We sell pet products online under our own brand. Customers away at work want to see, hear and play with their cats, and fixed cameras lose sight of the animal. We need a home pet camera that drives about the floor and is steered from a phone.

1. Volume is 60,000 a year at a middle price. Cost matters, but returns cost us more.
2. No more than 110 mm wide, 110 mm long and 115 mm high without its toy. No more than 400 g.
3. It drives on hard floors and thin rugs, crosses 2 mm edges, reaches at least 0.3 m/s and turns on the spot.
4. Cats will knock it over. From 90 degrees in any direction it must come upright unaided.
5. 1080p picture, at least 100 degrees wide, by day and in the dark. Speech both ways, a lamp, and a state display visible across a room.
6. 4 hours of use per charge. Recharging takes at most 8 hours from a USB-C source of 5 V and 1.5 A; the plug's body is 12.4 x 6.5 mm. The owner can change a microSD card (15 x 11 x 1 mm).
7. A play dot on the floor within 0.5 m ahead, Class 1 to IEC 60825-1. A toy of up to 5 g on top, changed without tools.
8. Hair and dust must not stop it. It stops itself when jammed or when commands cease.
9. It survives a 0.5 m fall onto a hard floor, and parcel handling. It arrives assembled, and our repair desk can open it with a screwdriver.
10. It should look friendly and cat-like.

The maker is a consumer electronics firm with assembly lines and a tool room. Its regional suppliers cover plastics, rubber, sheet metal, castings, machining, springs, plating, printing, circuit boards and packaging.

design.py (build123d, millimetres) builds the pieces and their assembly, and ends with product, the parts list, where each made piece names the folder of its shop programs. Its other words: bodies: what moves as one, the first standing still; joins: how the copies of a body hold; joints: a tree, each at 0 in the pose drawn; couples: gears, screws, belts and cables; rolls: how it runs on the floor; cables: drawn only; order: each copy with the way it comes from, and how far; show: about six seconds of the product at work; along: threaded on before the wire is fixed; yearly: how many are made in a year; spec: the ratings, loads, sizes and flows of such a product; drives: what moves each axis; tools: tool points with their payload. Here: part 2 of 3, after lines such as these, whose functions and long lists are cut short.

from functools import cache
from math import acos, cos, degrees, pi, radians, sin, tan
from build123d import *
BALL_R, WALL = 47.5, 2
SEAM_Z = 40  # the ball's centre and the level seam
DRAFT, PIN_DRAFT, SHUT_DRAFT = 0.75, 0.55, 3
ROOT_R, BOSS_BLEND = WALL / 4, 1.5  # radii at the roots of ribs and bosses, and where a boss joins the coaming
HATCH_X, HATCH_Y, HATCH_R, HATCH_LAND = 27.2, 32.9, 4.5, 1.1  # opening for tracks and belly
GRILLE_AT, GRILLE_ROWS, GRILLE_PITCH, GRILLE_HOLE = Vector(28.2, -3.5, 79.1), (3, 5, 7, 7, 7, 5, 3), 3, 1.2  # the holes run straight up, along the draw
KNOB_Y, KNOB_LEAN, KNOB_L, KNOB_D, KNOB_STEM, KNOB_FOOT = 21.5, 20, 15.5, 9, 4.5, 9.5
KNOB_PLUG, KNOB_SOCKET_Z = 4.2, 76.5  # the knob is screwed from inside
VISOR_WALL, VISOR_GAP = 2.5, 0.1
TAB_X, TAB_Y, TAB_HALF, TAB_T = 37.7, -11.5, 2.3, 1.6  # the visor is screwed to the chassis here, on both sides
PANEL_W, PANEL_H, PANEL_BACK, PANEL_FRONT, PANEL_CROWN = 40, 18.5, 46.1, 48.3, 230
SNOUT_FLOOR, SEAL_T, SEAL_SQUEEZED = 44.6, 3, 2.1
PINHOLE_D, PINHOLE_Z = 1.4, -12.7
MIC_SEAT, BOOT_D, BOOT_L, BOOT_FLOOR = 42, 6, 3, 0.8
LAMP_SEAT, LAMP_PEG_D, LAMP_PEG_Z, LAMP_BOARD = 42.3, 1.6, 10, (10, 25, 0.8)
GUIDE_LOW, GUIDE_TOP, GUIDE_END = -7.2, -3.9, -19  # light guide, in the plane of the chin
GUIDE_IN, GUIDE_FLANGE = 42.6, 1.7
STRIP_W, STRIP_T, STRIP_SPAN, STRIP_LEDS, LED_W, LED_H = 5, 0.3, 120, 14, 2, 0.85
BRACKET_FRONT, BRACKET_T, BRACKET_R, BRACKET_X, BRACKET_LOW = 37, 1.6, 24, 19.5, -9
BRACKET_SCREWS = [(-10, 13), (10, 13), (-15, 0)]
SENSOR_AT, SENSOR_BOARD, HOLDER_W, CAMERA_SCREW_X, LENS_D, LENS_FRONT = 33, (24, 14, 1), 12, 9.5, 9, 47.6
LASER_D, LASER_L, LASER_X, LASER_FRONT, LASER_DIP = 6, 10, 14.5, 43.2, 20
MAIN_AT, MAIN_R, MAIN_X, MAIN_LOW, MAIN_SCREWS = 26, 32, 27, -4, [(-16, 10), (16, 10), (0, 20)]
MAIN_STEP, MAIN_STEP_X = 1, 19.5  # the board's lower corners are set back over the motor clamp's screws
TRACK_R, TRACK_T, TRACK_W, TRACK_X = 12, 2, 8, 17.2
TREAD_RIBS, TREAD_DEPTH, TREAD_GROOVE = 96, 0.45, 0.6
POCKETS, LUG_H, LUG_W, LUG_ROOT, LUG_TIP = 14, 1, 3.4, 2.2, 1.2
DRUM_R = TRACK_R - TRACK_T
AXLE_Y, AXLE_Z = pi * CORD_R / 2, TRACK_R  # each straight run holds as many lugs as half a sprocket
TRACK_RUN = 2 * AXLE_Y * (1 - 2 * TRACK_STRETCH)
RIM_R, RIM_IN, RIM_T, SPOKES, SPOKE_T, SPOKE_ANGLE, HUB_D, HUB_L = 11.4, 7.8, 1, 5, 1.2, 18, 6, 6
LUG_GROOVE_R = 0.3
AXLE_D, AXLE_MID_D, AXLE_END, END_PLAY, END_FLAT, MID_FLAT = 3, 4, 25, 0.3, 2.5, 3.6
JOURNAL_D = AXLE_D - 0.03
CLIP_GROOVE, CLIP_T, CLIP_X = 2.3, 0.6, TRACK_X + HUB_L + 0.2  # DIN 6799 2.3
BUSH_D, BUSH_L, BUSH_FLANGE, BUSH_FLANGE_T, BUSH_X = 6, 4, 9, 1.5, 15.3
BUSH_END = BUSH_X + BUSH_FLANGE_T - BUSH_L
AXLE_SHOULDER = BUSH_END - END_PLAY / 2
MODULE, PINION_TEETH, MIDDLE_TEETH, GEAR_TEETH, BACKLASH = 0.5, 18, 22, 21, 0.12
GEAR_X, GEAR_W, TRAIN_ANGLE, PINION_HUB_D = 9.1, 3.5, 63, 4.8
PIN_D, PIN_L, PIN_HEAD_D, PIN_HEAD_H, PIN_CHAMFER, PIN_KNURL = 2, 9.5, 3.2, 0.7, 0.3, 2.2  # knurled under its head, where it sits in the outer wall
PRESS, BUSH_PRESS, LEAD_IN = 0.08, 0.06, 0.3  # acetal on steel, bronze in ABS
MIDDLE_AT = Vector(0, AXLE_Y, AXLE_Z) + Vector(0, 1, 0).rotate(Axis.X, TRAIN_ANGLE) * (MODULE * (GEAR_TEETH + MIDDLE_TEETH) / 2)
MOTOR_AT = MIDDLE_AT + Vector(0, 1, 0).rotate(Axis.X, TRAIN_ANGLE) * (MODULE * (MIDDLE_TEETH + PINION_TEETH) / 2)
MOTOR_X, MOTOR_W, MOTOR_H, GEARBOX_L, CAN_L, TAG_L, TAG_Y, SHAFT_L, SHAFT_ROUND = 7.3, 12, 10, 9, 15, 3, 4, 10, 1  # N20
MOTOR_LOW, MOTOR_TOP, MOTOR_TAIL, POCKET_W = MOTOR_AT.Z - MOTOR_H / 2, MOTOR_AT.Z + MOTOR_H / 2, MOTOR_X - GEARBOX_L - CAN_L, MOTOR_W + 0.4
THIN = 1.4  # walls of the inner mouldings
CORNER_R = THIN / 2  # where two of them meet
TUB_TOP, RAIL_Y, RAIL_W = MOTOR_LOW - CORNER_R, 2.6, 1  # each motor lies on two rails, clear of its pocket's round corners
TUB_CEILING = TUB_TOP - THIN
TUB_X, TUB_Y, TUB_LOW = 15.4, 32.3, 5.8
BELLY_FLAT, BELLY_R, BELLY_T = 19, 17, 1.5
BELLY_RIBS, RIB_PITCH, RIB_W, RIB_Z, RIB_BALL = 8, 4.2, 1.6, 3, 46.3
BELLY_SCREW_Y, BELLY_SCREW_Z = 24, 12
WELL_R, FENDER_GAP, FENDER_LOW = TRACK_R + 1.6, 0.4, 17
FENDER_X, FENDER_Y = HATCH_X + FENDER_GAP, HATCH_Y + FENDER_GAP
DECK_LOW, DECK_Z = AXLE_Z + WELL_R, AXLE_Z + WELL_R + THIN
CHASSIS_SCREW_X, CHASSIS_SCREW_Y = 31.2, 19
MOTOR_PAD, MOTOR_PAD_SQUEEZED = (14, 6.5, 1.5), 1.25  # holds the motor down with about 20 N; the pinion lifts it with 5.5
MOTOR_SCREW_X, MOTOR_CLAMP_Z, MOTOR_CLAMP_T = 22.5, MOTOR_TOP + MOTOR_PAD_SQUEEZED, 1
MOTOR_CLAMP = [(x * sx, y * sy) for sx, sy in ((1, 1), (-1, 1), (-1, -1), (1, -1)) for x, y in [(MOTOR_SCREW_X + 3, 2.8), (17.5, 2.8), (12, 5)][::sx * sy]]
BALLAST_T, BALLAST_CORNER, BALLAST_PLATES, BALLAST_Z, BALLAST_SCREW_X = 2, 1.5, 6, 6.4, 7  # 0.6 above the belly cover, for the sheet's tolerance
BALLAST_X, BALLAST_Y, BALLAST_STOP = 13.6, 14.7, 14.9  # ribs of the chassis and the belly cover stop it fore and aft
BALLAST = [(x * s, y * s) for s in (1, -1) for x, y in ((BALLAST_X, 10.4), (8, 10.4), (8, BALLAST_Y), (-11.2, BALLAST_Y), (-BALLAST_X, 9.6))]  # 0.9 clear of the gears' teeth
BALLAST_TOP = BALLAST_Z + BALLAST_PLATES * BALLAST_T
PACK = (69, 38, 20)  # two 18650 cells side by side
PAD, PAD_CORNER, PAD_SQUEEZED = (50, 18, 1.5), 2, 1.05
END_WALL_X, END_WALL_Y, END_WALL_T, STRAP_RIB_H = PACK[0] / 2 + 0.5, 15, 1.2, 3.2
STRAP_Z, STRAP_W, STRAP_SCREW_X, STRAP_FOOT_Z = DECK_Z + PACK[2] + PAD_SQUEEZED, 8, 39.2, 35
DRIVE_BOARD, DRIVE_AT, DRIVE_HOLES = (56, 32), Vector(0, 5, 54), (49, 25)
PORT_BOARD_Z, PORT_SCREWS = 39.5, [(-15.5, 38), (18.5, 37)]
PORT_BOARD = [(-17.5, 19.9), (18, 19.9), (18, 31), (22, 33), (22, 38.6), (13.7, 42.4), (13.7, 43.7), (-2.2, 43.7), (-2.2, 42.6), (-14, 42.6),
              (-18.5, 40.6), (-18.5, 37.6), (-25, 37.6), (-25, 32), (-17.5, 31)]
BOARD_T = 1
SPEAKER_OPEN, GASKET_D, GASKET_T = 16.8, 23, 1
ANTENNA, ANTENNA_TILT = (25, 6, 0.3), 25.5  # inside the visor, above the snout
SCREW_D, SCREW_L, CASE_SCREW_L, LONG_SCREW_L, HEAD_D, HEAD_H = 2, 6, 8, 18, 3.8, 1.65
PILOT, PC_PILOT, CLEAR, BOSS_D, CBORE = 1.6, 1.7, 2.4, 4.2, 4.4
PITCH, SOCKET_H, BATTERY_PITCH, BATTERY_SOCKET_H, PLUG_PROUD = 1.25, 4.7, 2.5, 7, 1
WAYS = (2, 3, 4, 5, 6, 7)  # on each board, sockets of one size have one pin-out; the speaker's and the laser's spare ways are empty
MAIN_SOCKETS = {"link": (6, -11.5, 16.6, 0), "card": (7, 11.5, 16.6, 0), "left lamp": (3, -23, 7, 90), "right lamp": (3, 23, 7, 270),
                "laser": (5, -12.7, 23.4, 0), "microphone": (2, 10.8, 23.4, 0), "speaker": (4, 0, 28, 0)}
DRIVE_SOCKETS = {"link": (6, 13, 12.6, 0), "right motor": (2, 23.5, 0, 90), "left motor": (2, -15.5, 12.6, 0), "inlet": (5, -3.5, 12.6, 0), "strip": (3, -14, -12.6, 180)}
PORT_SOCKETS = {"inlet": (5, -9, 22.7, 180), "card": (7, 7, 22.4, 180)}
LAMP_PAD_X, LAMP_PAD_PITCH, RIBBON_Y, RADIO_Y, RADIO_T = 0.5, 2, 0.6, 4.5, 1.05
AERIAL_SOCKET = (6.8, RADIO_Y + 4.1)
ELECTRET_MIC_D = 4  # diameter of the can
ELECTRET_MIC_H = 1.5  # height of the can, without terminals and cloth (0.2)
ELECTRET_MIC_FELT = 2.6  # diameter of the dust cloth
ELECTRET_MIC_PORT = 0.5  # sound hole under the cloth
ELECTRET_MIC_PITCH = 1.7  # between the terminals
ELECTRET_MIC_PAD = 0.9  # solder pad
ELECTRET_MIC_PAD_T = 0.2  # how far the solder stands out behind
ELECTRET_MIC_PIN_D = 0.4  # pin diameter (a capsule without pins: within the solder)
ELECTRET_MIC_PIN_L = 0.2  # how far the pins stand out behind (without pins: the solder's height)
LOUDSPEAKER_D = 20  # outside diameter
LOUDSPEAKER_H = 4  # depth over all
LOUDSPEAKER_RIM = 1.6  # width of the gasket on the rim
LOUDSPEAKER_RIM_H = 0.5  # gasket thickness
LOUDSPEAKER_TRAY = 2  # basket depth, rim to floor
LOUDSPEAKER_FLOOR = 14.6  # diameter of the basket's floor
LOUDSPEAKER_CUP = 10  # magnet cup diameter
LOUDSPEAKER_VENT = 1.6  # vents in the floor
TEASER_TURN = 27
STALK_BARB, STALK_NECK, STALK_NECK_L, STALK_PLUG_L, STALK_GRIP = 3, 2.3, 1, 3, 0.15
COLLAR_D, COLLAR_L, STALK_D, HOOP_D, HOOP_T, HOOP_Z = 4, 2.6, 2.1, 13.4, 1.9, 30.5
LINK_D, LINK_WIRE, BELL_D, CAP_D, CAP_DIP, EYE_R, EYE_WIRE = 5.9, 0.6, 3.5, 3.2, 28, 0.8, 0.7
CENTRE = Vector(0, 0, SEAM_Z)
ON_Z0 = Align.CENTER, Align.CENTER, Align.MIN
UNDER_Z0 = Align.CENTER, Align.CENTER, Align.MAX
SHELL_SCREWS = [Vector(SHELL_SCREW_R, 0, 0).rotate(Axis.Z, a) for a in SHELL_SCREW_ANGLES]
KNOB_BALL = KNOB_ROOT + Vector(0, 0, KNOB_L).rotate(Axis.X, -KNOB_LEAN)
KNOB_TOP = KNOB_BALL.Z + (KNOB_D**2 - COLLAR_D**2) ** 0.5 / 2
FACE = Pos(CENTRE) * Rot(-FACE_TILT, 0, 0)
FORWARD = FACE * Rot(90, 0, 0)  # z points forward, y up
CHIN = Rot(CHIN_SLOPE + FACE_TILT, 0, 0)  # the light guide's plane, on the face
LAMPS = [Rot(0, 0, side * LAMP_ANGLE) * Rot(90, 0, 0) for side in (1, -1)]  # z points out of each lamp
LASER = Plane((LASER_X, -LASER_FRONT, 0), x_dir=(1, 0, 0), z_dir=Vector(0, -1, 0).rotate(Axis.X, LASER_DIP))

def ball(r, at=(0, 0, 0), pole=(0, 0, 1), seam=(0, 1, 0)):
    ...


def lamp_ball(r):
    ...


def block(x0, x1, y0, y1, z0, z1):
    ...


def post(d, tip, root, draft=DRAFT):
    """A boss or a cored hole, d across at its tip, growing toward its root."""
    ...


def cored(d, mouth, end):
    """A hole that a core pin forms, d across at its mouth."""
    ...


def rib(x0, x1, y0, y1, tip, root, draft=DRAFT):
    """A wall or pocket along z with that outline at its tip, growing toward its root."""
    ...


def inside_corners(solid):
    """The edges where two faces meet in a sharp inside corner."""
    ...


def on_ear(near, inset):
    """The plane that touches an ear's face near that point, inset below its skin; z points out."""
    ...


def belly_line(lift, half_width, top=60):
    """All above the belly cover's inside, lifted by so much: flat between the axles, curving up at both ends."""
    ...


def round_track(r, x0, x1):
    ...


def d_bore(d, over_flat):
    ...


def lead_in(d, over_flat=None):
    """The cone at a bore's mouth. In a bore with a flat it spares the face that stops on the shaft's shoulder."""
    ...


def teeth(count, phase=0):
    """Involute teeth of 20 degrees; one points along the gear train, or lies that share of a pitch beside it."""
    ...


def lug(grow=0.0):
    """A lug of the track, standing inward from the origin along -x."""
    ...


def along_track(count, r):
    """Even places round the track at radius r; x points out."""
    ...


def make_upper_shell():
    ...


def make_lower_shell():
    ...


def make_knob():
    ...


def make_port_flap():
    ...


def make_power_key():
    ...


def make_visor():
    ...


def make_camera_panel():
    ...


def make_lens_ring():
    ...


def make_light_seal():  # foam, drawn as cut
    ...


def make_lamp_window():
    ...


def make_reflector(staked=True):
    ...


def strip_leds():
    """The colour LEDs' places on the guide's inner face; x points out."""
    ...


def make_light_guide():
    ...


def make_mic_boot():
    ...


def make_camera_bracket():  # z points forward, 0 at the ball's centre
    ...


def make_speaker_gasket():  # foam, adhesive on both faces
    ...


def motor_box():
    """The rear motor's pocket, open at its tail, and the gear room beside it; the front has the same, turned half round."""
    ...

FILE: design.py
def motor_seat():
    """What holds the rear motor in its pocket."""
    with BuildPart() as forms:
        with BuildSketch(Plane.YZ.offset(THIN - TUB_X)) as rails:
            with Locations((MOTOR_AT.Y, TUB_TOP)):
                Rectangle(2 * (RAIL_Y + THIN), THIN / 2, align=(Align.CENTER, Align.MAX))
                with GridLocations(2 * RAIL_Y, 0, 2, 1):
                    Rectangle(RAIL_W, CORNER_R, align=(Align.CENTER, Align.MIN))
            fillet(rails.vertices().group_by(Axis.Y)[1].sort_by(Axis.X)[1:-1], ROOT_R)
        extrude(amount=TUB_X - THIN + MOTOR_X + 0.5)
        for x, side in [(x, side) for x in (MOTOR_X - 0.8, MOTOR_TAIL + 4) for side in (1, -1)]:  # crush ribs, which centre the motor
            with BuildSketch(Plane.YZ.offset(x)):
                grip, wall = (MOTOR_AT.Y + side * (MOTOR_W / 2 + gap) for gap in (-PRESS / 2, 0.5))
                Polygon((grip, TUB_TOP - 0.5), (grip, MOTOR_TOP - 1), (wall, MOTOR_TOP + 0.8), (wall, TUB_TOP - 0.5), align=None)
            extrude(amount=0.5, both=True)
        add(rib(MOTOR_TAIL - 1.4, MOTOR_TAIL - 0.15, MOTOR_AT.Y - 2, MOTOR_AT.Y + 2, MOTOR_AT.Z - 2.8, FENDER_LOW + 1).cut(round_track(WELL_R + THIN / 2, -60, 0)))  # stop behind the motor
    return forms.solids()


def tub_forms():
    """What stands in the rear half of the tub: stops for the ballast, pads for the bushes, bosses for belly cover and ballast."""
    root = TUB_TOP - THIN / 2
    stops = [rib(x - 0.55, x + 0.55, BALLAST_STOP + 0.05, TUB_Y - 1, BALLAST_TOP - 2 * BALLAST_T, root) for x in (5.5, -5.5)]
    pads = [rib(BUSH_END + 0.55, TUB_X - 0.5, AXLE_Y - 5.5, MIDDLE_AT.Y + 3, TUB_LOW, root), rib(0.5 - TUB_X, -BUSH_END - 0.55, AXLE_Y - 5.5, AXLE_Y + 5.5, TUB_LOW, root)]
    return [*stops, *pads, post(BOSS_D, (0, BELLY_SCREW_Y, BELLY_SCREW_Z), (0, BELLY_SCREW_Y, root)), post(BOSS_D + 0.6, (BALLAST_SCREW_X, 0, BALLAST_TOP), (BALLAST_SCREW_X, 0, root))]


def chassis_wing():
    """The left wing. Its wall stops the battery and leads the clamp's pull to the screws; beside it stand the posts for the clamp and the visor's tab."""
    root = DECK_Z - THIN / 2
    with BuildPart() as wall:
        add(rib(END_WALL_X, END_WALL_X + END_WALL_T, -END_WALL_Y, END_WALL_Y, STRAP_FOOT_Z, root))
        add(rib(END_WALL_X + 1, STRAP_SCREW_X - 1, -1.2, 1.2, STRAP_FOOT_Z, root))
        add([post(BOSS_D, (x, y, STRAP_FOOT_Z), (x, y, root)) for x, y in ((STRAP_SCREW_X, 0), (TAB_X, TAB_Y))])
        fillet(inside_corners(wall.part), CORNER_R)
    with BuildPart() as wing:
        with BuildSketch(Plane.XY.offset(DECK_LOW)) as plan:
            with Locations((FENDER_X - 1, 0)):
                Rectangle(CHASSIS_SCREW_X + 4 - FENDER_X, 2 * CHASSIS_SCREW_Y + 5.4, align=(Align.MIN, Align.CENTER))
                Rectangle(STRAP_SCREW_X + 3.8 - FENDER_X, STRAP_W, align=(Align.MIN, Align.CENTER))
            fillet(plan.vertices().filter_by(lambda v: v.X > FENDER_X), 2.5)
            with Locations((FENDER_X, 0)):
                RectangleRounded(END_WALL_X + END_WALL_T + 0.7 - FENDER_X, 2 * END_WALL_Y + 3, 0.8, align=(Align.MIN, Align.CENTER))
            with Locations((TAB_X, TAB_Y)):
                Circle(BOSS_D / 2 + 0.7)
            with Locations((CHASSIS_SCREW_X, CHASSIS_SCREW_Y), (CHASSIS_SCREW_X, -CHASSIS_SCREW_Y)):
                Circle(CLEAR / 2, mode=Mode.SUBTRACT)
        extrude(amount=THIN)
        fillet(inside_corners(wing.part), CORNER_R)
        add(wall.part)
        fillet(inside_corners(wing.part), ROOT_R)
        add([cored(PILOT, (x, y, STRAP_FOOT_Z), (x, y, DECK_Z)) for x, y in ((STRAP_SCREW_X, 0), (TAB_X, TAB_Y))], mode=Mode.SUBTRACT)
        add(round_track(WELL_R, TUB_X, FENDER_X + 0.01), mode=Mode.SUBTRACT)
    return wing.part


def across(d, at, x0, x1):
    return post(d, (x0, at[0], at[1]), (x1, at[0], at[1]), 0)


def chassis_bores():
    """What the rear axle and its middle gear's pin need: the slides of the mould form these."""
    def bore(d, head, at, x, side):
        mouth = post(d + 2 * LEAD_IN, (side * BUSH_X, *at), (side * (BUSH_X - 2 * LEAD_IN), *at), -45)
        return across(d, at, side * x, side * 60).fuse(mouth, across(head + 0.4, at, side * BUSH_X, side * 60))

    seats = [bore(BUSH_D - BUSH_PRESS, BUSH_FLANGE, (AXLE_Y, AXLE_Z), BUSH_END - 0.2, side) for side in (1, -1)]
    return [*seats, bore(PIN_D - 0.03, PIN_HEAD_D, (MIDDLE_AT.Y, MIDDLE_AT.Z), BUSH_X - PIN_L - 0.5, 1)]


def gear_slot():
    return rib(GEAR_X - 0.2, GEAR_X + GEAR_W + 0.2, AXLE_Y - 2, MOTOR_AT.Y + 3, MIDDLE_AT.Z + MODULE * (MIDDLE_TEETH / 2 + 1) + 0.5, TUB_CEILING - CORNER_R - 0.2, SHUT_DRAFT)


@cache
def make_chassis():
    in_well = lambda e: abs(e.center().X) > TUB_X and round_track(WELL_R + 0.1, -60, 60).is_inside(e @ 0.5)
    in_tray = lambda e: abs(e.center().Y) < MOTOR_AT.Y - POCKET_W / 2 - 1 and e.center().Z < DECK_Z - 0.5
    with BuildPart() as chassis:
        tub = rib(-TUB_X, TUB_X, -TUB_Y, TUB_Y, TUB_LOW, DECK_Z)
        add(tub & block(-60, 60, -60, 60, 0, TUB_TOP))
        with BuildSketch(Plane.XY.offset(FENDER_LOW)):  # roofs of the wheel wells, with lips that reach the shell's coaming
            RectangleRounded(2 * FENDER_X, 2 * FENDER_Y, HATCH_R + FENDER_GAP)
        plan = extrude(amount=DECK_Z - FENDER_LOW + 1, mode=Mode.PRIVATE)
        roof = round_track(WELL_R + THIN, TUB_X - 1.2, 60) + block(TUB_X - 0.2, 60, -60, 60, FENDER_LOW, FENDER_LOW + THIN)
        with PolarLocations(0, 2):
            add([(roof & plan).cut(round_track(WELL_R, 0, 60)), roof & tub, motor_box()])
        fillet(inside_corners(chassis.part).filter_by(lambda e: in_well(e) or in_tray(e)), CORNER_R)
        fillet(inside_corners(chassis.part).filter_by(Axis.X).filter_by(lambda e: e.length > TRACK_W), CORNER_R)  # on the lips, and under the motors' outer walls
        inset = 1.3 + (TUB_CEILING - TUB_LOW) * tan(radians(DRAFT))
        room = rib(inset - TUB_X, TUB_X - inset, inset - TUB_Y, TUB_Y - inset, TUB_CEILING, 0)
        add(room, mode=Mode.SUBTRACT)
        with PolarLocations(0, 2):
            add(tub_forms())
        fillet(inside_corners(chassis.part).filter_by(lambda e: room.is_inside(e @ 0.5)), CORNER_R)
        bosses = [post(BOSS_D, (x, MOTOR_AT.Y, MOTOR_CLAMP_Z), (x, MOTOR_AT.Y, FENDER_LOW)).cut(round_track(WELL_R + THIN / 2, -60, 60)) for x in (MOTOR_SCREW_X, -MOTOR_SCREW_X)]
        with PolarLocations(0, 2):
            add([*bosses, post(BOSS_D + 0.6, (BALLAST_SCREW_X, 0, DECK_Z - 0.4), (BALLAST_SCREW_X, 0, TUB_TOP))])
        fillet(inside_corners(chassis.part).filter_by(lambda e: e.is_closed), ROOT_R)
        can = across(POCKET_W, (MOTOR_AT.Y, MOTOR_AT.Z), MOTOR_TAIL - 0.1, MOTOR_TAIL + 3) & block(-60, 60, 0, 60, MOTOR_LOW - 0.1, DECK_Z)  # the well's roof gives way to the motor's can
        carrier = rib(BUSH_X - PIN_L - 1.3, GEAR_X - 0.55, MIDDLE_AT.Y - 2.2, MIDDLE_AT.Y + 2.2, MIDDLE_AT.Z - 2.2, TUB_TOP - THIN / 2)  # carries the pin's inner end
        slot = PINION_HUB_D / 2 + 0.3
        shaft_slot = across(2 * slot - 0.02, (MOTOR_AT.Y, MOTOR_AT.Z), MOTOR_X - 1, TUB_X).fuse(rib(MOTOR_X - 0.5, TUB_X, MOTOR_AT.Y - slot, MOTOR_AT.Y + slot, MOTOR_AT.Z, MOTOR_TOP + 2))
        pilots = [cored(PILOT, (x, MOTOR_AT.Y, MOTOR_CLAMP_Z), (x, MOTOR_AT.Y, MOTOR_CLAMP_Z - 11)) for x in (MOTOR_SCREW_X, -MOTOR_SCREW_X)]
        pilots += [cored(PILOT, (x, y, z0), (x, y, z1)) for x, y, z0, z1 in ((0, BELLY_SCREW_Y, BELLY_SCREW_Z, TUB_CEILING), (BALLAST_SCREW_X, 0, BALLAST_TOP, MOTOR_LOW - 0.2))]
        with PolarLocations(0, 2):
            add(can, mode=Mode.SUBTRACT)
            add([*motor_seat(), carrier])
            add([gear_slot(), *chassis_bores(), shaft_slot, *pilots], mode=Mode.SUBTRACT)
        add([chassis_wing(), chassis_wing().mirror(Plane.YZ)])
        add(belly_line(0, 60), mode=Mode.INTERSECT)
    return chassis.part


def make_belly_cover():
    with BuildPart() as cover:
        for k in range(BELLY_RIBS):
            x = (k - (BELLY_RIBS - 1) / 2) * RIB_PITCH
            add(rib(x - RIB_W / 2, x + RIB_W / 2, -TUB_Y, TUB_Y, RIB_Z, 14, 5) & ball(RIB_BALL, CENTRE, (1, 0, 0), (0, 0, 1)))
        add(rib(0.15 - TUB_X, TUB_X - 0.15, -40, 40, RIB_Z - 1, 13), mode=Mode.INTERSECT)
        add(belly_line(-BELLY_T, TUB_X))
        add(belly_line(0, 60), mode=Mode.SUBTRACT)
        add(rib(-20, 20, -TUB_Y, TUB_Y, TUB_LOW - 3, 14), mode=Mode.INTERSECT)
        for y in (BELLY_SCREW_Y, -BELLY_SCREW_Y):  # screw cups
            add(post(CBORE + 2.4, (0, y, BELLY_SCREW_Z), (0, y, 0)) & belly_line(-0.7, TUB_X))
            add([post(CBORE, (0, y, BELLY_SCREW_Z - THIN), (0, y, 0)), post(CLEAR, (0, y, BELLY_SCREW_Z), (0, y, 0), 0)], mode=Mode.SUBTRACT)
        for x in (BALLAST_SCREW_X, -BALLAST_SCREW_X):  # dimples for the heads of the ballast's screws
            add(post(CBORE + 2.4, (x, 0, RIB_Z + 0.1), (x, 0, TUB_LOW - 0.5)))
            add(post(CBORE, (x, 0, TUB_LOW - HEAD_H), (x, 0, BALLAST_Z)), mode=Mode.SUBTRACT)
        with PolarLocations(0, 2):  # ribs that stop the ballast; their ends locate the cover in the chassis
            add(rib(-13, GEAR_X - 1.2, BALLAST_STOP + 0.05, BALLAST_STOP + THIN, TUB_LOW + 2.8, TUB_LOW))
    return cover.part


def make_motor_clamp():
    with BuildPart() as clamp:
        with BuildSketch() as outline:
            Polygon(*MOTOR_CLAMP, align=None)
            fillet(outline.vertices(), PAD_CORNER)
            with GridLocations(2 * MOTOR_SCREW_X, 0, 2, 1):
                Circle(CLEAR / 2, mode=Mode.SUBTRACT)
        extrude(amount=MOTOR_CLAMP_T)
    return clamp.part


def make_motor_pad():  # adhesive rubber, drawn as cut
    with BuildPart() as pad:
        with BuildSketch():
            RectangleRounded(*MOTOR_PAD[:2], PAD_CORNER)
        extrude(amount=MOTOR_PAD[2])
    return pad.part


def make_battery_clamp():
    leg_x, top = PACK[0] / 2 + 0.3, STRAP_Z + THIN
    with BuildPart() as clamp:
        with BuildSketch(Plane.XY.offset(STRAP_Z)):
            with Locations((0, DRIVE_AT.Y)):
                RectangleRounded(DRIVE_BOARD[0] - 1, DRIVE_BOARD[1] - 1, 3)
            Rectangle(2 * leg_x, STRAP_W)
        extrude(amount=THIN)
        for side in (1, -1):
            x0, x1 = sorted((side * (leg_x - 0.5), side * (leg_x + THIN)))
            add(rib(x0, x1, -STRAP_W / 2, STRAP_W / 2, top, STRAP_FOOT_Z, SHUT_DRAFT))
            with BuildSketch(Plane.XY.offset(STRAP_FOOT_Z)):
                with Locations((side * STRAP_SCREW_X, 0)):
                    RectangleRounded(6.6, STRAP_W + 2, 1)
                    Circle(CLEAR / 2, mode=Mode.SUBTRACT)
            extrude(amount=THIN)
        with GridLocations(0, STRAP_W - 2, 1, 2):  # ribs, so that the foam is squeezed and the strap stays straight
            add(rib(-leg_x - 1.2, leg_x + 1.2, -0.5, 0.5, top + STRAP_RIB_H, top))
        add(rib(-leg_x, leg_x, -STRAP_W, STRAP_W, STRAP_Z, STRAP_FOOT_Z - 1, SHUT_DRAFT), mode=Mode.SUBTRACT)
        with Locations(DRIVE_AT), GridLocations(*DRIVE_HOLES, 2, 2):
            add(post(BOSS_D, (0, 0, 0), (0, 0, top - DRIVE_AT.Z)))
            add(cored(PILOT, (0, 0, 0), (0, 0, STRAP_Z - DRIVE_AT.Z - 1)), mode=Mode.SUBTRACT)
    return clamp.part


def make_battery_pad():  # foam
    with BuildPart() as pad:
        with BuildSketch():
            RectangleRounded(*PAD[:2], PAD_CORNER)
        extrude(amount=PAD[2])
    return pad.part


def make_ballast_plate():
    with BuildPart() as plate:
        with BuildSketch() as outline:
            Polygon(*BALLAST, align=None)
            fillet(outline.vertices(), BALLAST_CORNER)
            with GridLocations(2 * BALLAST_SCREW_X, 0, 2, 1):
                Circle(CLEAR / 2, mode=Mode.SUBTRACT)
        extrude(amount=BALLAST_T)
    return plate.part


# ---------------------------------------------------------------- running gear; z lies along the axles
def make_track():
    with BuildPart() as track:
        with BuildSketch():
            SlotCenterToCenter(TRACK_RUN, 2 * TRACK_R)
            SlotCenterToCenter(TRACK_RUN, 2 * DRUM_R, mode=Mode.SUBTRACT)
            with Locations(*along_track(TREAD_RIBS, TRACK_R)):
                Rectangle(2 * TREAD_DEPTH, TREAD_GROOVE, mode=Mode.SUBTRACT)
        extrude(amount=TRACK_W)
        with BuildSketch(Plane.XY.offset((TRACK_W - LUG_W) / 2)):
            with Locations(*along_track(2 * POCKETS, DRUM_R)):
                add(lug())
        extrude(amount=LUG_W)
    return track.part


def wheel_body():
    face = TRACK_W + 0.1
    with BuildPart() as wheel:
        with BuildSketch(Plane.XZ.rotated((0, 0, SPOKE_ANGLE))):  # hub, web, drum and flange
            Polygon((0, 0), (DRUM_R - 0.05, 0), (DRUM_R, face), (RIM_R, face), (RIM_R, face + RIM_T - 0.3), (RIM_R - 0.3, face + RIM_T), (RIM_IN + 0.9, face + RIM_T),
                    (RIM_IN + 0.1, face - 1.5), (RIM_IN, THIN), (HUB_D / 2 + 0.1, THIN), (HUB_D / 2, HUB_L), (0, HUB_L), align=None)
        revolve(axis=Axis.Z)
        with PolarLocations(0, SPOKES, start_angle=SPOKE_ANGLE):
            add(rib(HUB_D / 2 - 0.5, RIM_IN + 0.5, -SPOKE_T / 2, SPOKE_T / 2, HUB_L - 0.3, 1))
        fillet(inside_corners(wheel.part).filter_by_position(Axis.Z, 0, HUB_L - 1), CORNER_R)  # the pockets between the spokes
    return wheel.part


def make_sprocket():
    with BuildPart() as sprocket:
        add(wheel_body())
        with BuildSketch():
            with PolarLocations(DRUM_R, POCKETS):
                add(lug(0.12))
        extrude(amount=(TRACK_W + LUG_W) / 2 + 0.3, mode=Mode.SUBTRACT)
        extrude(d_bore(JOURNAL_D - PRESS, END_FLAT - PRESS), amount=HUB_L, mode=Mode.SUBTRACT)
        add(lead_in(AXLE_D, END_FLAT), mode=Mode.SUBTRACT)
    return sprocket.part


def make_idler_wheel():
    with BuildPart() as idler:
        add(wheel_body())
        with BuildSketch(Plane.XZ):  # groove that guides the lugs
            with Locations((DRUM_R - LUG_H - 0.1, TRACK_W / 2)):
                RectangleRounded(2, LUG_W + 0.4, LUG_GROOVE_R, align=(Align.MIN, Align.CENTER))
        revolve(axis=Axis.Z, mode=Mode.SUBTRACT)
        Hole(AXLE_D / 2 + 0.08)
        Cone(AXLE_D / 2 + 0.4, AXLE_D / 2 - 0.2, 0.6, align=ON_Z0, mode=Mode.SUBTRACT)
    return idler.part


def gear(count, bore, mouth, phase=0, hub=0):
    with BuildPart() as wheel:
        extrude(teeth(count, phase), amount=GEAR_W)
        with Locations((0, 0, -hub)):
            if hub:
                Cylinder(PINION_HUB_D / 2, hub, align=ON_Z0)
            add([extrude(bore, amount=GEAR_W + hub, mode=Mode.PRIVATE), mouth], mode=Mode.SUBTRACT)
    return wheel.part


def make_pinion():  # pressed on until its hub meets the end of the shaft's flat
    return gear(PINION_TEETH, d_bore(AXLE_D - PRESS, END_FLAT - PRESS), lead_in(AXLE_D, END_FLAT), hub=GEAR_X - MOTOR_X - SHAFT_ROUND)


def make_middle_gear():
    return gear(MIDDLE_TEETH, Face(Wire.make_circle(PIN_D / 2 + 0.06)), lead_in(PIN_D), phase=0.5)


def make_axle_gear():
    return gear(GEAR_TEETH, d_bore(AXLE_MID_D - PRESS, MID_FLAT - PRESS), lead_in(AXLE_MID_D, MID_FLAT))


def make_axle():
    with BuildPart() as axle:
        Cylinder(JOURNAL_D / 2, 2 * AXLE_END)
        Cylinder(AXLE_MID_D / 2, 2 * AXLE_SHOULDER)
        chamfer(axle.edges().filter_by(GeomType.CIRCLE).filter_by(lambda e: e.radius > AXLE_D / 2 or abs(e.center().Z) > AXLE_END - 0.1), 0.3)
        with BuildSketch(Plane.XZ):  # for the E-clips
            with Locations((CLIP_GROOVE / 2, 0)), GridLocations(0, 2 * CLIP_X + CLIP_T + 0.05, 1, 2):
                Rectangle(1, CLIP_T + 0.05, align=(Align.MIN, Align.CENTER))
        revolve(axis=Axis.Z, mode=Mode.SUBTRACT)
        add(block(-3, 3, END_FLAT - JOURNAL_D / 2, 3, TRACK_X, AXLE_END + 1), mode=Mode.SUBTRACT)
        add(block(-3, 3, MID_FLAT - AXLE_MID_D / 2, 3, GEAR_X, AXLE_SHOULDER + 1), mode=Mode.SUBTRACT)
    return axle.part


def make_gear_pin():
    with BuildPart() as pin:
        Cylinder(PIN_D / 2, PIN_L, align=UNDER_Z0)
        Cylinder(PIN_HEAD_D / 2, PIN_HEAD_H, align=ON_Z0)
        chamfer(pin.edges().group_by(Axis.Z)[0] + pin.edges().group_by(Axis.Z)[-1], PIN_CHAMFER)
    return pin.part


# ---------------------------------------------------------------- bare boards
def board(outline, holes, thickness=BOARD_T, d=2.2):
    with BuildPart() as laminate:
        with BuildSketch():
            add(outline)
            with Locations(*holes):
                Circle(d / 2, mode=Mode.SUBTRACT)
        extrude(amount=thickness)
    return laminate.part


def make_main_board():
    with BuildSketch() as outline:
        Circle(MAIN_R)
        with Locations((0, MAIN_LOW + MAIN_STEP)):
            Rectangle(2 * MAIN_X, 50, align=(Align.CENTER, Align.MIN), mode=Mode.INTERSECT)
        fillet(outline.vertices().group_by(Axis.Y)[0], 2)
        with Locations((0, MAIN_LOW + MAIN_STEP / 2)):
            Trapezoid(2 * MAIN_STEP_X, MAIN_STEP, 45, rotation=180)
        fillet(outline.vertices().filter_by(lambda v: v.Y < 0 and abs(v.X) < MOTOR_SCREW_X), MAIN_STEP)
    return board(outline.sketch, MAIN_SCREWS)


def make_drive_board():
    with BuildSketch() as outline:
        RectangleRounded(*DRIVE_BOARD, 3)
    return board(outline.sketch, GridLocations(*DRIVE_HOLES, 2, 2).local_locations)


def make_port_board():
    with BuildSketch() as outline:
        Polygon(*PORT_BOARD, align=None)
        fillet(outline.vertices(), 0.5)
    return board(outline.sketch, PORT_SCREWS)


def make_lamp_board():
    with BuildSketch() as outline:
        RectangleRounded(*LAMP_BOARD[:2], 3)
    return board(outline.sketch, [(0, LAMP_PEG_Z), (0, -LAMP_PEG_Z)], LAMP_BOARD[2], LAMP_PEG_D + 0.2)


# ---------------------------------------------------------------- teaser
def make_teaser_stalk():
    with BuildPart() as stalk:
        with BuildSketch(Plane.XZ):
            barb, neck, rod = STALK_BARB / 2, STALK_NECK / 2, STALK_D / 2
            Polygon((0, -STALK_PLUG_L), (neck - 0.1, -STALK_PLUG_L), (barb, 1 - STALK_PLUG_L), (barb, -STALK_NECK_L - 0.2), (neck, -STALK_NECK_L), (neck, 0),
                    (COLLAR_D / 2, 0), (COLLAR_D / 2, COLLAR_L), (rod, COLLAR_L + 0.8), (rod, HOOP_Z - HOOP_D / 2 + 1), (0, HOOP_Z - HOOP_D / 2 + 1), align=None)
        revolve(axis=Axis.Z)
        with Locations((0, 0, HOOP_Z)):
            Torus((HOOP_D - HOOP_T) / 2, HOOP_T / 2, rotation=(90, 0, 0))
    return stalk.part


def make_link():
    with BuildPart() as link:
        Torus((LINK_D - LINK_WIRE) / 2, LINK_WIRE / 2)
    return link.part


def make_bell():  # hangs by its eye at the origin
    with BuildPart() as bell:
        Torus(EYE_R, EYE_WIRE / 2, rotation=(90, 0, 0))
        with Locations((0, 0, BELL_D / 2 + EYE_R + 0.15)):
            Sphere(BELL_D / 2)
            Sphere(BELL_D / 2 - 0.25, mode=Mode.SUBTRACT)
            with PolarLocations(0, 2, angular_range=180):
                Box(BELL_D + 1, 0.35, BELL_D, align=ON_Z0, mode=Mode.SUBTRACT)
    return bell.part


def make_feather_cap():  # its eye at the origin, the quills along x
    with BuildPart() as cap:
        with BuildSketch():
            Polygon((0.7, 0), (0.7, 0.5), (3.4, 0.7), (4.2, CAP_D / 2), (10, CAP_D / 2), (10, 1.1), (5, 1.1), (5, 0), align=None)
        revolve(axis=Axis.X)
        Torus(EYE_R, EYE_WIRE / 2, rotation=(90, 0, 0))
    return cap.part


def vane(root, angle, length, width, barbs=9):
    """One feather: a narrow leaf whose edges part into barbs."""
    half = lambda t: width / 2 * sin(pi * t**1.3) ** 0.6
    edge = [p for k in range(1, barbs) for p in ((length * k / barbs + 0.6, half(k / barbs)), (length * k / barbs + 0.2, half(k / barbs) * 0.72))]
    with BuildSketch() as leaf:
        with Locations(Pos(root) * Rot(0, 0, angle)):
            Polygon((0, -0.4), *[(x, -y) for x, y in edge], (length, 0), *reversed(edge), (0, 0.4), align=None)
    return leaf.sketch


def make_feathers():
    with BuildPart() as tuft:
        with BuildSketch():  # quills and down
            with BuildLine():
                Polyline((10.1, 1.1), (5, 1.1), (5, 0), (21, 0))
                Spline((21, 0), (18, 2.6), (13.5, 3.2), (10.1, 1.1))
            make_face()
        revolve(axis=Axis.X)
        for y, feathers in ((0.3, [((16, 1), 26, 28, 6.5)]), (-0.4, [((15, -1), -28, 16, 9.5)]), (-1.2, [((11, 0.5), 38, 13, 7)]), (1.1, [((11, -0.5), -50, 9, 5), ((13, 0), 3, 14, 6)])):
            with BuildSketch(Plane.XZ.offset(y)):
                add([vane(*sizes) for sizes in feathers])
            extrude(amount=0.35)
    return tuft.part


# ---------------------------------------------------------------- bought parts
def make_screw(length=SCREW_L):
    with BuildPart() as screw:
        with BuildSketch(Plane.XZ):
            Polygon((0, -length), (0.2, -length), (SCREW_D / 2, 1.6 - length), (SCREW_D / 2, 0), (HEAD_D / 2, 0), (HEAD_D / 2, 0.95), (1.3, HEAD_H), (0, HEAD_H), align=None)
        revolve(axis=Axis.Z)
        with Locations((0, 0, HEAD_H)), PolarLocations(0, 2, angular_range=180):
            Box(2, 0.5, 2, mode=Mode.SUBTRACT)
    return screw.part


def make_gearmotor():
    with BuildPart() as motor:
        Box(MOTOR_W, MOTOR_H, 1.5, align=UNDER_Z0)  # the gearbox's plates, posts and a middle gear
        with Locations((0, 0, 1 - GEARBOX_L)):
            Box(MOTOR_W, MOTOR_H, 1, align=UNDER_Z0)
        with Locations((4.9, -3.9, -0.5), (-4.9, 3.9, -0.5)):
            Cylinder(1, GEARBOX_L - 1, align=UNDER_Z0)
        with Locations((-1.8, -1.8, 0.8 - GEARBOX_L)):
            Cylinder(2.9, 3.2, align=ON_Z0)
        Cylinder(2, 0.8, align=ON_Z0)
        Cylinder(AXLE_D / 2 + 0.03, 4, mode=Mode.SUBTRACT)
        with GridLocations(9, 0, 2, 1):  # M1.6, not used
            Hole(0.8, 1.5)
        with BuildSketch(Plane.XY.offset(-GEARBOX_L)):
            Circle(MOTOR_W / 2)
            Rectangle(MOTOR_W + 1, MOTOR_H, mode=Mode.INTERSECT)
        extrude(amount=-CAN_L)
        with Locations((0, 0, -GEARBOX_L - CAN_L)):
            Cylinder(2.5, 1, align=UNDER_Z0)
            with GridLocations(2 * TAG_Y, 0, 2, 1):
                Box(0.4, 1.8, TAG_L, align=UNDER_Z0)
    return motor.part


def make_gearmotor_shaft():
    with BuildPart() as shaft:
        with Locations((0, 0, -4.5)):
            Cylinder(AXLE_D / 2, SHAFT_L + 4.5, align=ON_Z0)
        add(block(-2, 2, END_FLAT - AXLE_D / 2, 2, SHAFT_ROUND, SHAFT_L + 1), mode=Mode.SUBTRACT)
        with BuildSketch(Plane.XY.offset(-4.5)):  # the last gear
            Circle(3.3)
            with PolarLocations(3.5, 22):
                Rectangle(0.9, 0.5)
        extrude(amount=2.8)
    return shaft.part


def make_bush():
    with BuildPart() as bush:
        Cylinder(BUSH_FLANGE / 2, BUSH_FLANGE_T, align=ON_Z0)
        Cylinder(BUSH_D / 2, BUSH_L - BUSH_FLANGE_T, align=UNDER_Z0)
        Hole(AXLE_D / 2 + 0.005)
        chamfer(bush.edges().group_by(Axis.Z)[0] + bush.edges().group_by(Axis.Z)[-1], 0.2)
    return bush.part


def make_clip():
    with BuildPart() as clip:
        with BuildSketch():
            Circle(3)
            Circle(CLIP_GROOVE / 2, mode=Mode.SUBTRACT)
            Polygon((-0.97, 0), (-0.97, -0.8), (-1.6, -3.2), (1.6, -3.2), (0.97, -0.8), (0.97, 0), align=None, mode=Mode.SUBTRACT)
        extrude(amount=CLIP_T)
    return clip.part


def make_battery():
    with BuildPart() as pack:
        with BuildSketch(Plane.YZ):
            SlotOverall(PACK[1], PACK[2])
        extrude(amount=PACK[0] / 2, both=True)
        fillet(pack.edges().filter_by(lambda e: abs(e.center().X) > 1), 1)
    return pack.part

def make_camera():  # z points forward, 0 at the ball's centre
    seal_z = PANEL_BACK - 1 - SEAL_SQUEEZED
    with BuildPart() as camera:
        with Locations((0, 0, SENSOR_AT)):
            Box(*SENSOR_BOARD, align=UNDER_Z0)
            with GridLocations(2 * CAMERA_SCREW_X, 0, 2, 1):
                Hole(1.1)
            Box(HOLDER_W, HOLDER_W, 5.5, align=ON_Z0)  # holder with the infrared-cut switch
            Cylinder(5.2, seal_z - SENSOR_AT, align=ON_Z0)
            Cylinder(LENS_D / 2, LENS_FRONT - SENSOR_AT, align=ON_Z0)  # lens, M8 x 0.5
        with Locations((0, 0, seal_z)):
            Cylinder(HOLDER_W / 2, 1, align=UNDER_Z0)  # lock ring
        with Locations((0, 0, LENS_FRONT)):
            Hole(LENS_D / 2 - 0.4, 1.2)
        with Locations((0, 3.5, SENSOR_AT - SENSOR_BOARD[2])):
            Box(10, 4, 1.2, align=UNDER_Z0)  # the ribbon's socket
    return camera.part


def make_lens_glass():
    with BuildPart() as glass:
        with BuildSketch(Plane.XZ):
            with BuildLine():
                r = LENS_D / 2 - 0.4
                Polyline((r, -0.4), (r, -1.2), (0, -1.2), (0, 0.4))
                TangentArc((0, 0.4), (r, -0.4), tangent=(1, 0))
            make_face()
        revolve(axis=Axis.Z)
    return glass.part


def make_laser():
    with BuildPart() as laser:
        Cylinder(LASER_D / 2, LASER_L - 2, align=UNDER_Z0)
        Box(4.5, 0.8, LASER_L, align=UNDER_Z0)  # its little board
        Hole(1.2, 1)
    return laser.part


def make_electret_mic_can():
    with BuildPart() as can:
        Cylinder(ELECTRET_MIC_D / 2, ELECTRET_MIC_H, align=(Align.CENTER, Align.CENTER, Align.MIN))
        fillet(can.edges().group_by(Axis.Z)[-1], 0.25)
        fillet(can.edges().group_by(Axis.Z)[0], 0.15)  # the edge is rolled over the board
        Cylinder(ELECTRET_MIC_D / 2 - 0.6, 0.2, align=(Align.CENTER, Align.CENTER, Align.MIN), mode=Mode.SUBTRACT)
        with Locations((0, 0, 0.2)):
            Cylinder(ELECTRET_MIC_D / 2 - 0.2, ELECTRET_MIC_H - 0.4, align=(Align.CENTER, Align.CENTER, Align.MIN), mode=Mode.SUBTRACT)
        with Locations((0, 0, ELECTRET_MIC_H)):
            Cylinder(ELECTRET_MIC_PORT / 2, 1, mode=Mode.SUBTRACT)
    return can.part


def make_electret_mic_cloth():
    with BuildPart() as cloth:
        with Locations((0, 0, ELECTRET_MIC_H)):
            Cylinder(ELECTRET_MIC_FELT / 2, 0.2, align=(Align.CENTER, Align.CENTER, Align.MIN))
    return cloth.part


def make_electret_mic_board():
    with BuildPart() as board:
        with Locations((0, 0, 0.2)):
            Cylinder(ELECTRET_MIC_D / 2 - 0.2, 0.4, align=(Align.CENTER, Align.CENTER, Align.MIN))
    return board.part


def make_electret_mic_terminals():
    with BuildPart() as terminals:
        with Locations((-ELECTRET_MIC_PITCH / 2, 0, 0.2), (ELECTRET_MIC_PITCH / 2, 0, 0.2)):
            Cylinder(ELECTRET_MIC_PAD / 2, ELECTRET_MIC_PAD_T + 0.2, align=(Align.CENTER, Align.CENTER, Align.MAX))
            Cylinder(ELECTRET_MIC_PIN_D / 2, ELECTRET_MIC_PIN_L + 0.2, align=(Align.CENTER, Align.CENTER, Align.MAX))
        with Locations((ELECTRET_MIC_PITCH / 2, 0, 0.2)):  # the track that joins ground to the can
            Box(ELECTRET_MIC_D / 2 - 0.6 - ELECTRET_MIC_PITCH / 2, ELECTRET_MIC_PAD / 2, 0.05, align=(Align.MIN, Align.CENTER, Align.MAX))
    return terminals.part


def make_loudspeaker_basket():
    a, b, g = LOUDSPEAKER_D / 2 - LOUDSPEAKER_RIM - 0.8, LOUDSPEAKER_FLOOR / 2, -LOUDSPEAKER_RIM_H
    with BuildPart() as basket:
        with BuildSketch(Plane.XZ):  # 0.5 mm sheet, pressed to a tray with a flat rim
            with BuildLine():
                Polyline((0, -LOUDSPEAKER_TRAY), (b, -LOUDSPEAKER_TRAY), (a, g), (LOUDSPEAKER_D / 2, g), (LOUDSPEAKER_D / 2, g - 0.5), (a + 0.5, g - 0.5), (b + 0.4, -LOUDSPEAKER_TRAY - 0.5), (0, -LOUDSPEAKER_TRAY - 0.5), close=True)
            make_face()
        revolve(axis=Axis.Z)
        with PolarLocations((LOUDSPEAKER_CUP + LOUDSPEAKER_FLOOR) / 4, 6):
            Cylinder(LOUDSPEAKER_VENT / 2, 100, mode=Mode.SUBTRACT)
        with Locations((0, 0, -LOUDSPEAKER_H)):
            Cylinder(LOUDSPEAKER_CUP / 2, LOUDSPEAKER_H - LOUDSPEAKER_TRAY, align=(Align.CENTER, Align.CENTER, Align.MIN))  # the magnet in its cup
        fillet(basket.edges().group_by(Axis.Z)[0], 0.5)
    return basket.part


def make_loudspeaker_cone():
    a, g, c = LOUDSPEAKER_D / 2 - LOUDSPEAKER_RIM, -LOUDSPEAKER_RIM_H, LOUDSPEAKER_CUP * 0.36
    roll, low = 0.07 * LOUDSPEAKER_D, -LOUDSPEAKER_TRAY + 0.6
    with BuildPart() as cone:
        with BuildSketch(Plane.XZ):  # rim, roll, cone and dome: one curve drawn twice, 0.25 mm apart
            with BuildLine():
                for up in (0, 0.25):
                    Line((a - 0.02, g + up), (a - 0.8, g + up))
                    ThreePointArc((a - 0.8, g + up), (a - 0.8 - roll / 2, g + up + 0.1 * roll), (a - 0.8 - roll, g + up))
                    Line((a - 0.8 - roll, g + up), (c, low + up))
                    ThreePointArc((c, low + up), (c / 2, low + up + 0.19 * c), (0, low + up + 0.25 * c))
                Line((a - 0.02, g), (a - 0.02, g + 0.25))
                Line((0, low + 0.25 * c), (0, low + 0.25 * c + 0.25))
            make_face()
        revolve(axis=Axis.Z)
    return cone.part


def make_loudspeaker_gasket():
    with BuildPart() as gasket:
        Cylinder(LOUDSPEAKER_D / 2, LOUDSPEAKER_RIM_H, align=(Align.CENTER, Align.CENTER, Align.MAX))
        Cylinder(LOUDSPEAKER_D / 2 - LOUDSPEAKER_RIM, LOUDSPEAKER_RIM_H, align=(Align.CENTER, Align.CENTER, Align.MAX), mode=Mode.SUBTRACT)
    return gasket.part


def make_loudspeaker_terminals():
    wide = (LOUDSPEAKER_FLOOR - LOUDSPEAKER_CUP) / 2 - 0.6
    with BuildPart() as terminals:
        with Locations((0, -(LOUDSPEAKER_FLOOR + LOUDSPEAKER_CUP) / 4, -LOUDSPEAKER_TRAY - 0.5)):
            Box(LOUDSPEAKER_CUP * 0.38, wide, 0.6, align=(Align.CENTER, Align.CENTER, Align.MAX))
        with Locations((-LOUDSPEAKER_CUP * 0.1, -(LOUDSPEAKER_FLOOR + LOUDSPEAKER_CUP) / 4, -LOUDSPEAKER_TRAY - 1.1), (LOUDSPEAKER_CUP * 0.1, -(LOUDSPEAKER_FLOOR + LOUDSPEAKER_CUP) / 4, -LOUDSPEAKER_TRAY - 1.1)):
            Cylinder(min(wide, LOUDSPEAKER_CUP * 0.2) * 0.4, 0.2, align=(Align.CENTER, Align.CENTER, Align.MAX))  # solder
    return terminals.part


def make_antenna():  # z points out of the visor, 0 at the ball's centre
    with BuildPart() as foil:
        Box(*ANTENNA[:2], BALL_R, align=ON_Z0)
        add(lamp_ball(BALL_R - VISOR_WALL), mode=Mode.INTERSECT)
        add(lamp_ball(BALL_R - VISOR_WALL - ANTENNA[2]), mode=Mode.SUBTRACT)
    return foil.part


def make_antenna_plug():
    with BuildPart() as plug:
        Cylinder(1, 2.4, align=ON_Z0)
        with Locations((0, 0, 1.3)):
            Box(3, 1.3, 1.1, align=(Align.MIN, Align.CENTER, Align.MIN))  # crimped on the lead
    return plug.part


def make_colour_strip():
    middle = (GUIDE_LOW + GUIDE_TOP) / 2
    with BuildPart() as strip:
        with BuildSketch(Plane.YZ.rotated((0, 0, 180 - STRIP_SPAN / 2))):
            with Locations((GUIDE_IN + 0.05, middle)):
                Polygon((-0.04, -STRIP_W / 2), (0.04, STRIP_W / 2), (-STRIP_T, STRIP_W / 2), (-STRIP_T, -STRIP_W / 2), align=None)
        revolve(axis=Axis.Z, revolution_arc=STRIP_SPAN)
        with strip_leds():  # they face outward
            add(block(-0.1, LED_H, -LED_W / 2, LED_W / 2, -LED_W / 2, LED_W / 2))
    return strip.part


def make_socket(ways, pitch=PITCH, high=SOCKET_H, y=-0.75, deep=3.7):
    span = (ways - 1) * pitch
    with BuildPart() as socket:
        with Locations((0, y, 0)):
            Box(span + 2.4 * pitch, deep, high, align=ON_Z0)
            Box(span + 2.4 * pitch + 2, 2, 0.3, align=ON_Z0)  # solder tabs
        with Locations((0, y, high)):
            Box(span + 1.5 * pitch + 0.1, deep - 1.2, 3, align=UNDER_Z0, mode=Mode.SUBTRACT)
            Box(1, deep, 3, align=(Align.CENTER, Align.MIN, Align.MAX), mode=Mode.SUBTRACT)  # keyway
    return socket.part


def make_plug(ways, pitch=PITCH, high=SOCKET_H, y=-0.75, deep=3.7):
    span = (ways - 1) * pitch
    with BuildPart() as plug:
        with Locations((0, y, high)):
            Box(span + 1.5 * pitch + 0.14, deep - 1.16, 3, align=UNDER_Z0)  # its ribs grip in the socket
            Box(0.9, deep / 2, 3, align=(Align.CENTER, Align.MIN, Align.MAX))  # key
            Box(span + 2.4 * pitch, deep - 1, PLUG_PROUD, align=ON_Z0)
    return plug.part


# ---------------------------------------------------------------- places
def on_axle(x, y=AXLE_Y, z=AXLE_Z):
    return Plane((x, y, z), x_dir=(0, 1, 0), z_dir=(1, 0, 0)).location


def seat(board_at, socket):
    ways, x, y, angle = socket
    return board_at * Pos(x, y, BOARD_T) * Rot(0, 0, angle)


SIDES = [Location(), Rot(0, 0, 180)]  # the left drive and the right
FLIP = Rot(180, 0, 0)
MAIN = FORWARD * Pos(0, 0, MAIN_AT) * Rot(0, 180, 0)
DRIVE, PORT = Pos(DRIVE_AT), Pos(0, 0, PORT_BOARD_Z)
LAMP_PLACES = [FACE * lamp for lamp in LAMPS]
WINDOWS = [LAMP_PLACES[0], LAMP_PLACES[1] * Rot(0, 0, 180)]
MIC = FORWARD * Pos(0, PINHOLE_Z - 0.4, MIC_SEAT)
CAPSULE = MIC * Pos(0, 0, -BOOT_FLOOR - ELECTRET_MIC_H)
SPEAKER = on_ear(GRILLE_AT, WALL + GASKET_T + 0.3).location
AERIAL = FORWARD * Rot(-ANTENNA_TILT, 0, 0)
AERIAL_PLUG = MAIN * Pos(*AERIAL_SOCKET, BOARD_T + RADIO_T)
MOTOR = on_axle(MOTOR_X, MOTOR_AT.Y, MOTOR_AT.Z)
BATTERY_PLUG = dict(ways=3, pitch=BATTERY_PITCH, high=BATTERY_SOCKET_H, y=-0.5, deep=5.7)
SEATS = [(name, key, sockets[key][0], seat(at, sockets[key])) for name, at, sockets in (("Main", MAIN, MAIN_SOCKETS), ("Drive", DRIVE, DRIVE_SOCKETS), ("Port", PORT, PORT_SOCKETS)) for key in sockets]
TEASER = Pos(0, KNOB_BALL.Y, KNOB_TOP) * Rot(0, 0, TEASER_TURN)
LINK = TEASER * Pos(0, 0, HOOP_Z + HOOP_D / 2 - HOOP_T + LINK_D / 2 - LINK_WIRE - 0.05)
ON_LINK = Pos(0, 0, LINK_D / 2 - LINK_WIRE + EYE_R - EYE_WIRE / 2 - 0.03)  # an eye that bears on the inside of the ring
FEATHER = LINK * Rot(8, 0, 0) * ON_LINK * Rot(0, CAP_DIP, 0)
BELL = LINK * Rot(-42, 0, 0) * ON_LINK * Rot(0, 15, 0)
SCREWS = {
    "Shell": [Pos(at + (0, 0, SEAM_Z - THIN)) * FLIP for at in SHELL_SCREWS],
    "Visor": [Pos(x, TAB_Y, STRAP_FOOT_Z + TAB_T) for x in (TAB_X, -TAB_X)],
    "Knob": [Pos(0, KNOB_Y, KNOB_SOCKET_Z - THIN) * FLIP],
    "Chassis": [Pos(0, 0, DECK_Z) * at for at in GridLocations(2 * CHASSIS_SCREW_X, 2 * CHASSIS_SCREW_Y, 2, 2)],
    "Belly": [side * Pos(0, BELLY_SCREW_Y, BELLY_SCREW_Z - THIN) * FLIP for side in SIDES],
    "Motor clamp": [side * Pos(x, MOTOR_AT.Y, MOTOR_CLAMP_Z + MOTOR_CLAMP_T) for side in SIDES for x in (MOTOR_SCREW_X, -MOTOR_SCREW_X)],
    "Battery clamp": [side * Pos(STRAP_SCREW_X, 0, STRAP_FOOT_Z + THIN) for side in SIDES],
    "Drive board": [DRIVE * Pos(0, 0, BOARD_T) * at for at in GridLocations(*DRIVE_HOLES, 2, 2)],
    "Port board": [PORT * Pos(x, y, BOARD_T) for x, y in PORT_SCREWS],
    "Camera": [FORWARD * Pos(x, 0, SENSOR_AT - SENSOR_BOARD[2]) * FLIP for x in (CAMERA_SCREW_X, -CAMERA_SCREW_X)],
    "Bracket": [FORWARD * Pos(x, y, BRACKET_FRONT - BRACKET_T) * FLIP for x, y in BRACKET_SCREWS],
    "Main board": [MAIN * Pos(x, y, BOARD_T) for x, y in MAIN_SCREWS],
}
CASE_SCREWS = "Shell", "Visor", "Knob"


# ---------------------------------------------------------------- leads
def harness(colours, start, via, end, d=0.8):
    """Wires side by side. start and end: (place, pitch); the wires leave a place along its z and lie along its x.
    The first wire runs from pin 1 to pin 1; the bundle twists on its way as far as that takes."""
    (a, pitch_a), (b, pitch_b) = start, end
    a, b = Plane(a), Plane(b)
    points = [a.origin, *map(Vector, via), b.origin]
    ways = [a.z_dir, *[((q - p).normalized() + (r - q).normalized()).normalized() for p, q, r in zip(points, points[1:], points[2:])], -b.z_dir]
    spread = [a.x_dir]
    for way in ways[1:]:
        spread.append((spread[-1] - way * spread[-1].dot(way)).normalized())
    twist = spread[-1].get_signed_angle(b.x_dir, ways[-1]) / (len(ways) - 1)
    spread = [a.x_dir * pitch_a, *[spread[k].rotate(Axis((0, 0, 0), ways[k]), k * twist) * (d + 0.15) for k in range(1, len(ways) - 1)], b.x_dir * pitch_b]
    return [{"d": d, "finish": f"{colour} plastic", "through": [["frame", xyz(p + s * (k - (len(colours) - 1) / 2)), xyz(way)] for p, s, way in zip(points, spread, ways)]} for k, colour in enumerate(colours)]


def xyz(v):
    return [round(c, 3) for c in v]


def plug(board_name, key, pitch=PITCH):
    return next(at for name, k, _, at in SEATS if (name, k) == (board_name, key)) * Pos(0, -0.75, SOCKET_H + PLUG_PROUD), pitch


def on_face(*points):
    return [(FACE * Pos(p)).position for p in points]


def motor_wire(side, colour, pole, via):
    left = side == "left"
    tag = SIDES[not left] * MOTOR * Pos(pole * TAG_Y, 0.9, 0.7 - GEARBOX_L - CAN_L - TAG_L) * Rot(-90, 0, 0)
    return harness([colour], (tag, 0), via, (plug("Drive", f"{side} motor")[0] * Pos((1 if left else -1) * pole * PITCH / 2, 0, 0), 0))


def lamp_pads(k):
    return WINDOWS[k] * Pos(LAMP_PAD_X, 0, LAMP_SEAT - LAMP_BOARD[2] - 0.45) * Rot(0, 90, 90), LAMP_PAD_PITCH


def copies(piece, *numbers):
    return [f"{piece}-{n}" for n in numbers]


def screws(use):
    return copies(f"{use} screw", *range(1, len(SCREWS[use]) + 1))


def connector(kind, board_name, key):
    """The name of a socket's or plug's copy."""
    ways = next(w for name, k, w, _ in SEATS if (name, k) == (board_name, key))
    return f"{kind} {ways}-way-{[(name, k) for name, k, w, _ in SEATS if w == ways].index((board_name, key)) + 1}"


def connectors(kind, board_name, keys=None):
    return [connector(kind, name, key) for name, key, _, _ in SEATS if name == board_name and (keys is None or key in keys)]


if __name__ == "__main__":
    screw, case_screw, long_screw = make_screw(), make_screw(CASE_SCREW_L), make_screw(LONG_SCREW_L)
    track, sprocket, idler, bush, plate = make_track(), make_sprocket(), make_idler_wheel(), make_bush(), make_ballast_plate()
    axle, axle_gear, middle_gear, pinion, pin, clip = make_axle(), make_axle_gear(), make_middle_gear(), make_pinion(), make_gear_pin(), make_clip()
    motor, shaft, motor_clamp, motor_pad = make_gearmotor(), make_gearmotor_shaft(), make_motor_clamp(), make_motor_pad()
    window, reflector, lamp_board = make_lamp_window(), make_reflector(), make_lamp_board()
    socket, plugs = {n: make_socket(n) for n in WAYS}, {n: make_plug(n) for n in WAYS}
    assembly = Compound(children=[
        Location() * make_lower_shell(),  # Lower shell-1
        Location() * make_upper_shell(),  # Upper shell-1
        Location() * make_chassis(),  # Chassis-1
        Location() * make_belly_cover(),  # Belly cover-1
        Location() * make_knob(),  # Knob-1
        Location() * make_port_flap(),  # Port flap-1
        Location() * make_power_key(),  # Power key-1
        FACE * make_visor(),  # Visor-1
        FORWARD * Pos(0, 0, PANEL_BACK) * make_camera_panel(),  # Camera panel-1
        FORWARD * Pos(0, 0, PANEL_BACK) * make_lens_ring(),  # Lens ring-1
        FORWARD * Pos(0, 0, PANEL_BACK - 1 - SEAL_SQUEEZED) * make_light_seal(),  # Light seal-1
        FORWARD * make_camera(),  # Camera-1
        FORWARD * Pos(0, 0, LENS_FRONT) * make_lens_glass(),  # Camera lens-1
        FORWARD * make_camera_bracket(),  # Camera bracket-1
        FACE * LASER.location * make_laser(),  # Laser-1
        MIC * make_mic_boot(),  # Microphone boot-1
        CAPSULE * make_electret_mic_can(),  # Microphone-1
        CAPSULE * make_electret_mic_cloth(),  # Microphone cloth-1
        CAPSULE * make_electret_mic_board(),  # Microphone back-1
        CAPSULE * make_electret_mic_terminals(),  # Microphone terminals-1
        *[at * window for at in WINDOWS],  # Lamp window
        *[at * reflector for at in WINDOWS],  # Reflector
        *[at * Pos(0, 0, LAMP_SEAT - LAMP_BOARD[2]) * lamp_board for at in WINDOWS],  # Lamp board
        FACE * CHIN * make_light_guide(),  # Light guide-1
        FACE * CHIN * make_colour_strip(),  # Colour LED strip-1
        MAIN * make_main_board(),  # Main board-1
        DRIVE * make_drive_board(),  # Drive board-1
        PORT * make_port_board(),  # Port board-1
        SPEAKER * make_speaker_gasket(),  # Speaker gasket-1
        SPEAKER * make_loudspeaker_basket(),  # Speaker-1
        SPEAKER * make_loudspeaker_cone(),  # Speaker cone-1
        SPEAKER * make_loudspeaker_gasket(),  # Speaker rim-1
        SPEAKER * make_loudspeaker_terminals(),  # Speaker terminals-1
        AERIAL * make_antenna(),  # Antenna-1
        AERIAL_PLUG * make_antenna_plug(),  # Antenna plug-1
        Pos(0, 0, DECK_Z + PACK[2] / 2) * make_battery(),  # Battery-1
        Pos(0, 0, DECK_Z + PACK[2]) * make_battery_pad(),  # Battery pad-1
        Location() * make_battery_clamp(),  # Battery clamp-1
        *[Pos(0, 0, BALLAST_Z + k * BALLAST_T) * plate for k in range(BALLAST_PLATES)],  # Ballast plate
        *[side * on_axle(TRACK_X, 0) * track for side in SIDES],  # Track
        *[side * on_axle(TRACK_X) * sprocket for side in SIDES],  # Sprocket
        *[side * on_axle(TRACK_X, -AXLE_Y) * idler for side in SIDES],  # Idler wheel
        *[side * on_axle(0) * axle for side in SIDES],  # Axle
        *[side * at * clip for at in (on_axle(-CLIP_X - CLIP_T - 0.02), on_axle(CLIP_X + 0.02) * Rot(0, 0, 180)) for side in SIDES],  # E-clip
        *[side * on_axle(BUSH_X, y) * bush for side in SIDES for y in (AXLE_Y, -AXLE_Y)],  # Bush
        *[side * on_axle(GEAR_X) * axle_gear for side in SIDES],  # Axle gear
        *[side * on_axle(GEAR_X, MIDDLE_AT.Y, MIDDLE_AT.Z) * middle_gear for side in SIDES],  # Middle gear
        *[side * on_axle(BUSH_X, MIDDLE_AT.Y, MIDDLE_AT.Z) * pin for side in SIDES],  # Gear pin
        *[side * on_axle(GEAR_X, MOTOR_AT.Y, MOTOR_AT.Z) * pinion for side in SIDES],  # Pinion
        *[side * MOTOR * motor for side in SIDES],  # Gearmotor
        *[side * MOTOR * shaft for side in SIDES],  # Gearmotor shaft
        *[side * Pos(0, MOTOR_AT.Y, MOTOR_CLAMP_Z) * motor_clamp for side in SIDES],  # Motor clamp
        *[side * Pos(0, MOTOR_AT.Y, MOTOR_CLAMP_Z - MOTOR_PAD[2]) * motor_pad for side in SIDES],  # Motor pad
        *[at * socket[2] for _, _, ways, at in SEATS if ways == 2],  # Socket 2-way
        *[at * socket[3] for _, _, ways, at in SEATS if ways == 3],  # Socket 3-way
        *[at * socket[4] for _, _, ways, at in SEATS if ways == 4],  # Socket 4-way
        *[at * socket[5] for _, _, ways, at in SEATS if ways == 5],  # Socket 5-way
        *[at * socket[6] for _, _, ways, at in SEATS if ways == 6],  # Socket 6-way
        *[at * socket[7] for _, _, ways, at in SEATS if ways == 7],  # Socket 7-way
        *[at * plugs[2] for _, _, ways, at in SEATS if ways == 2],  # Plug 2-way
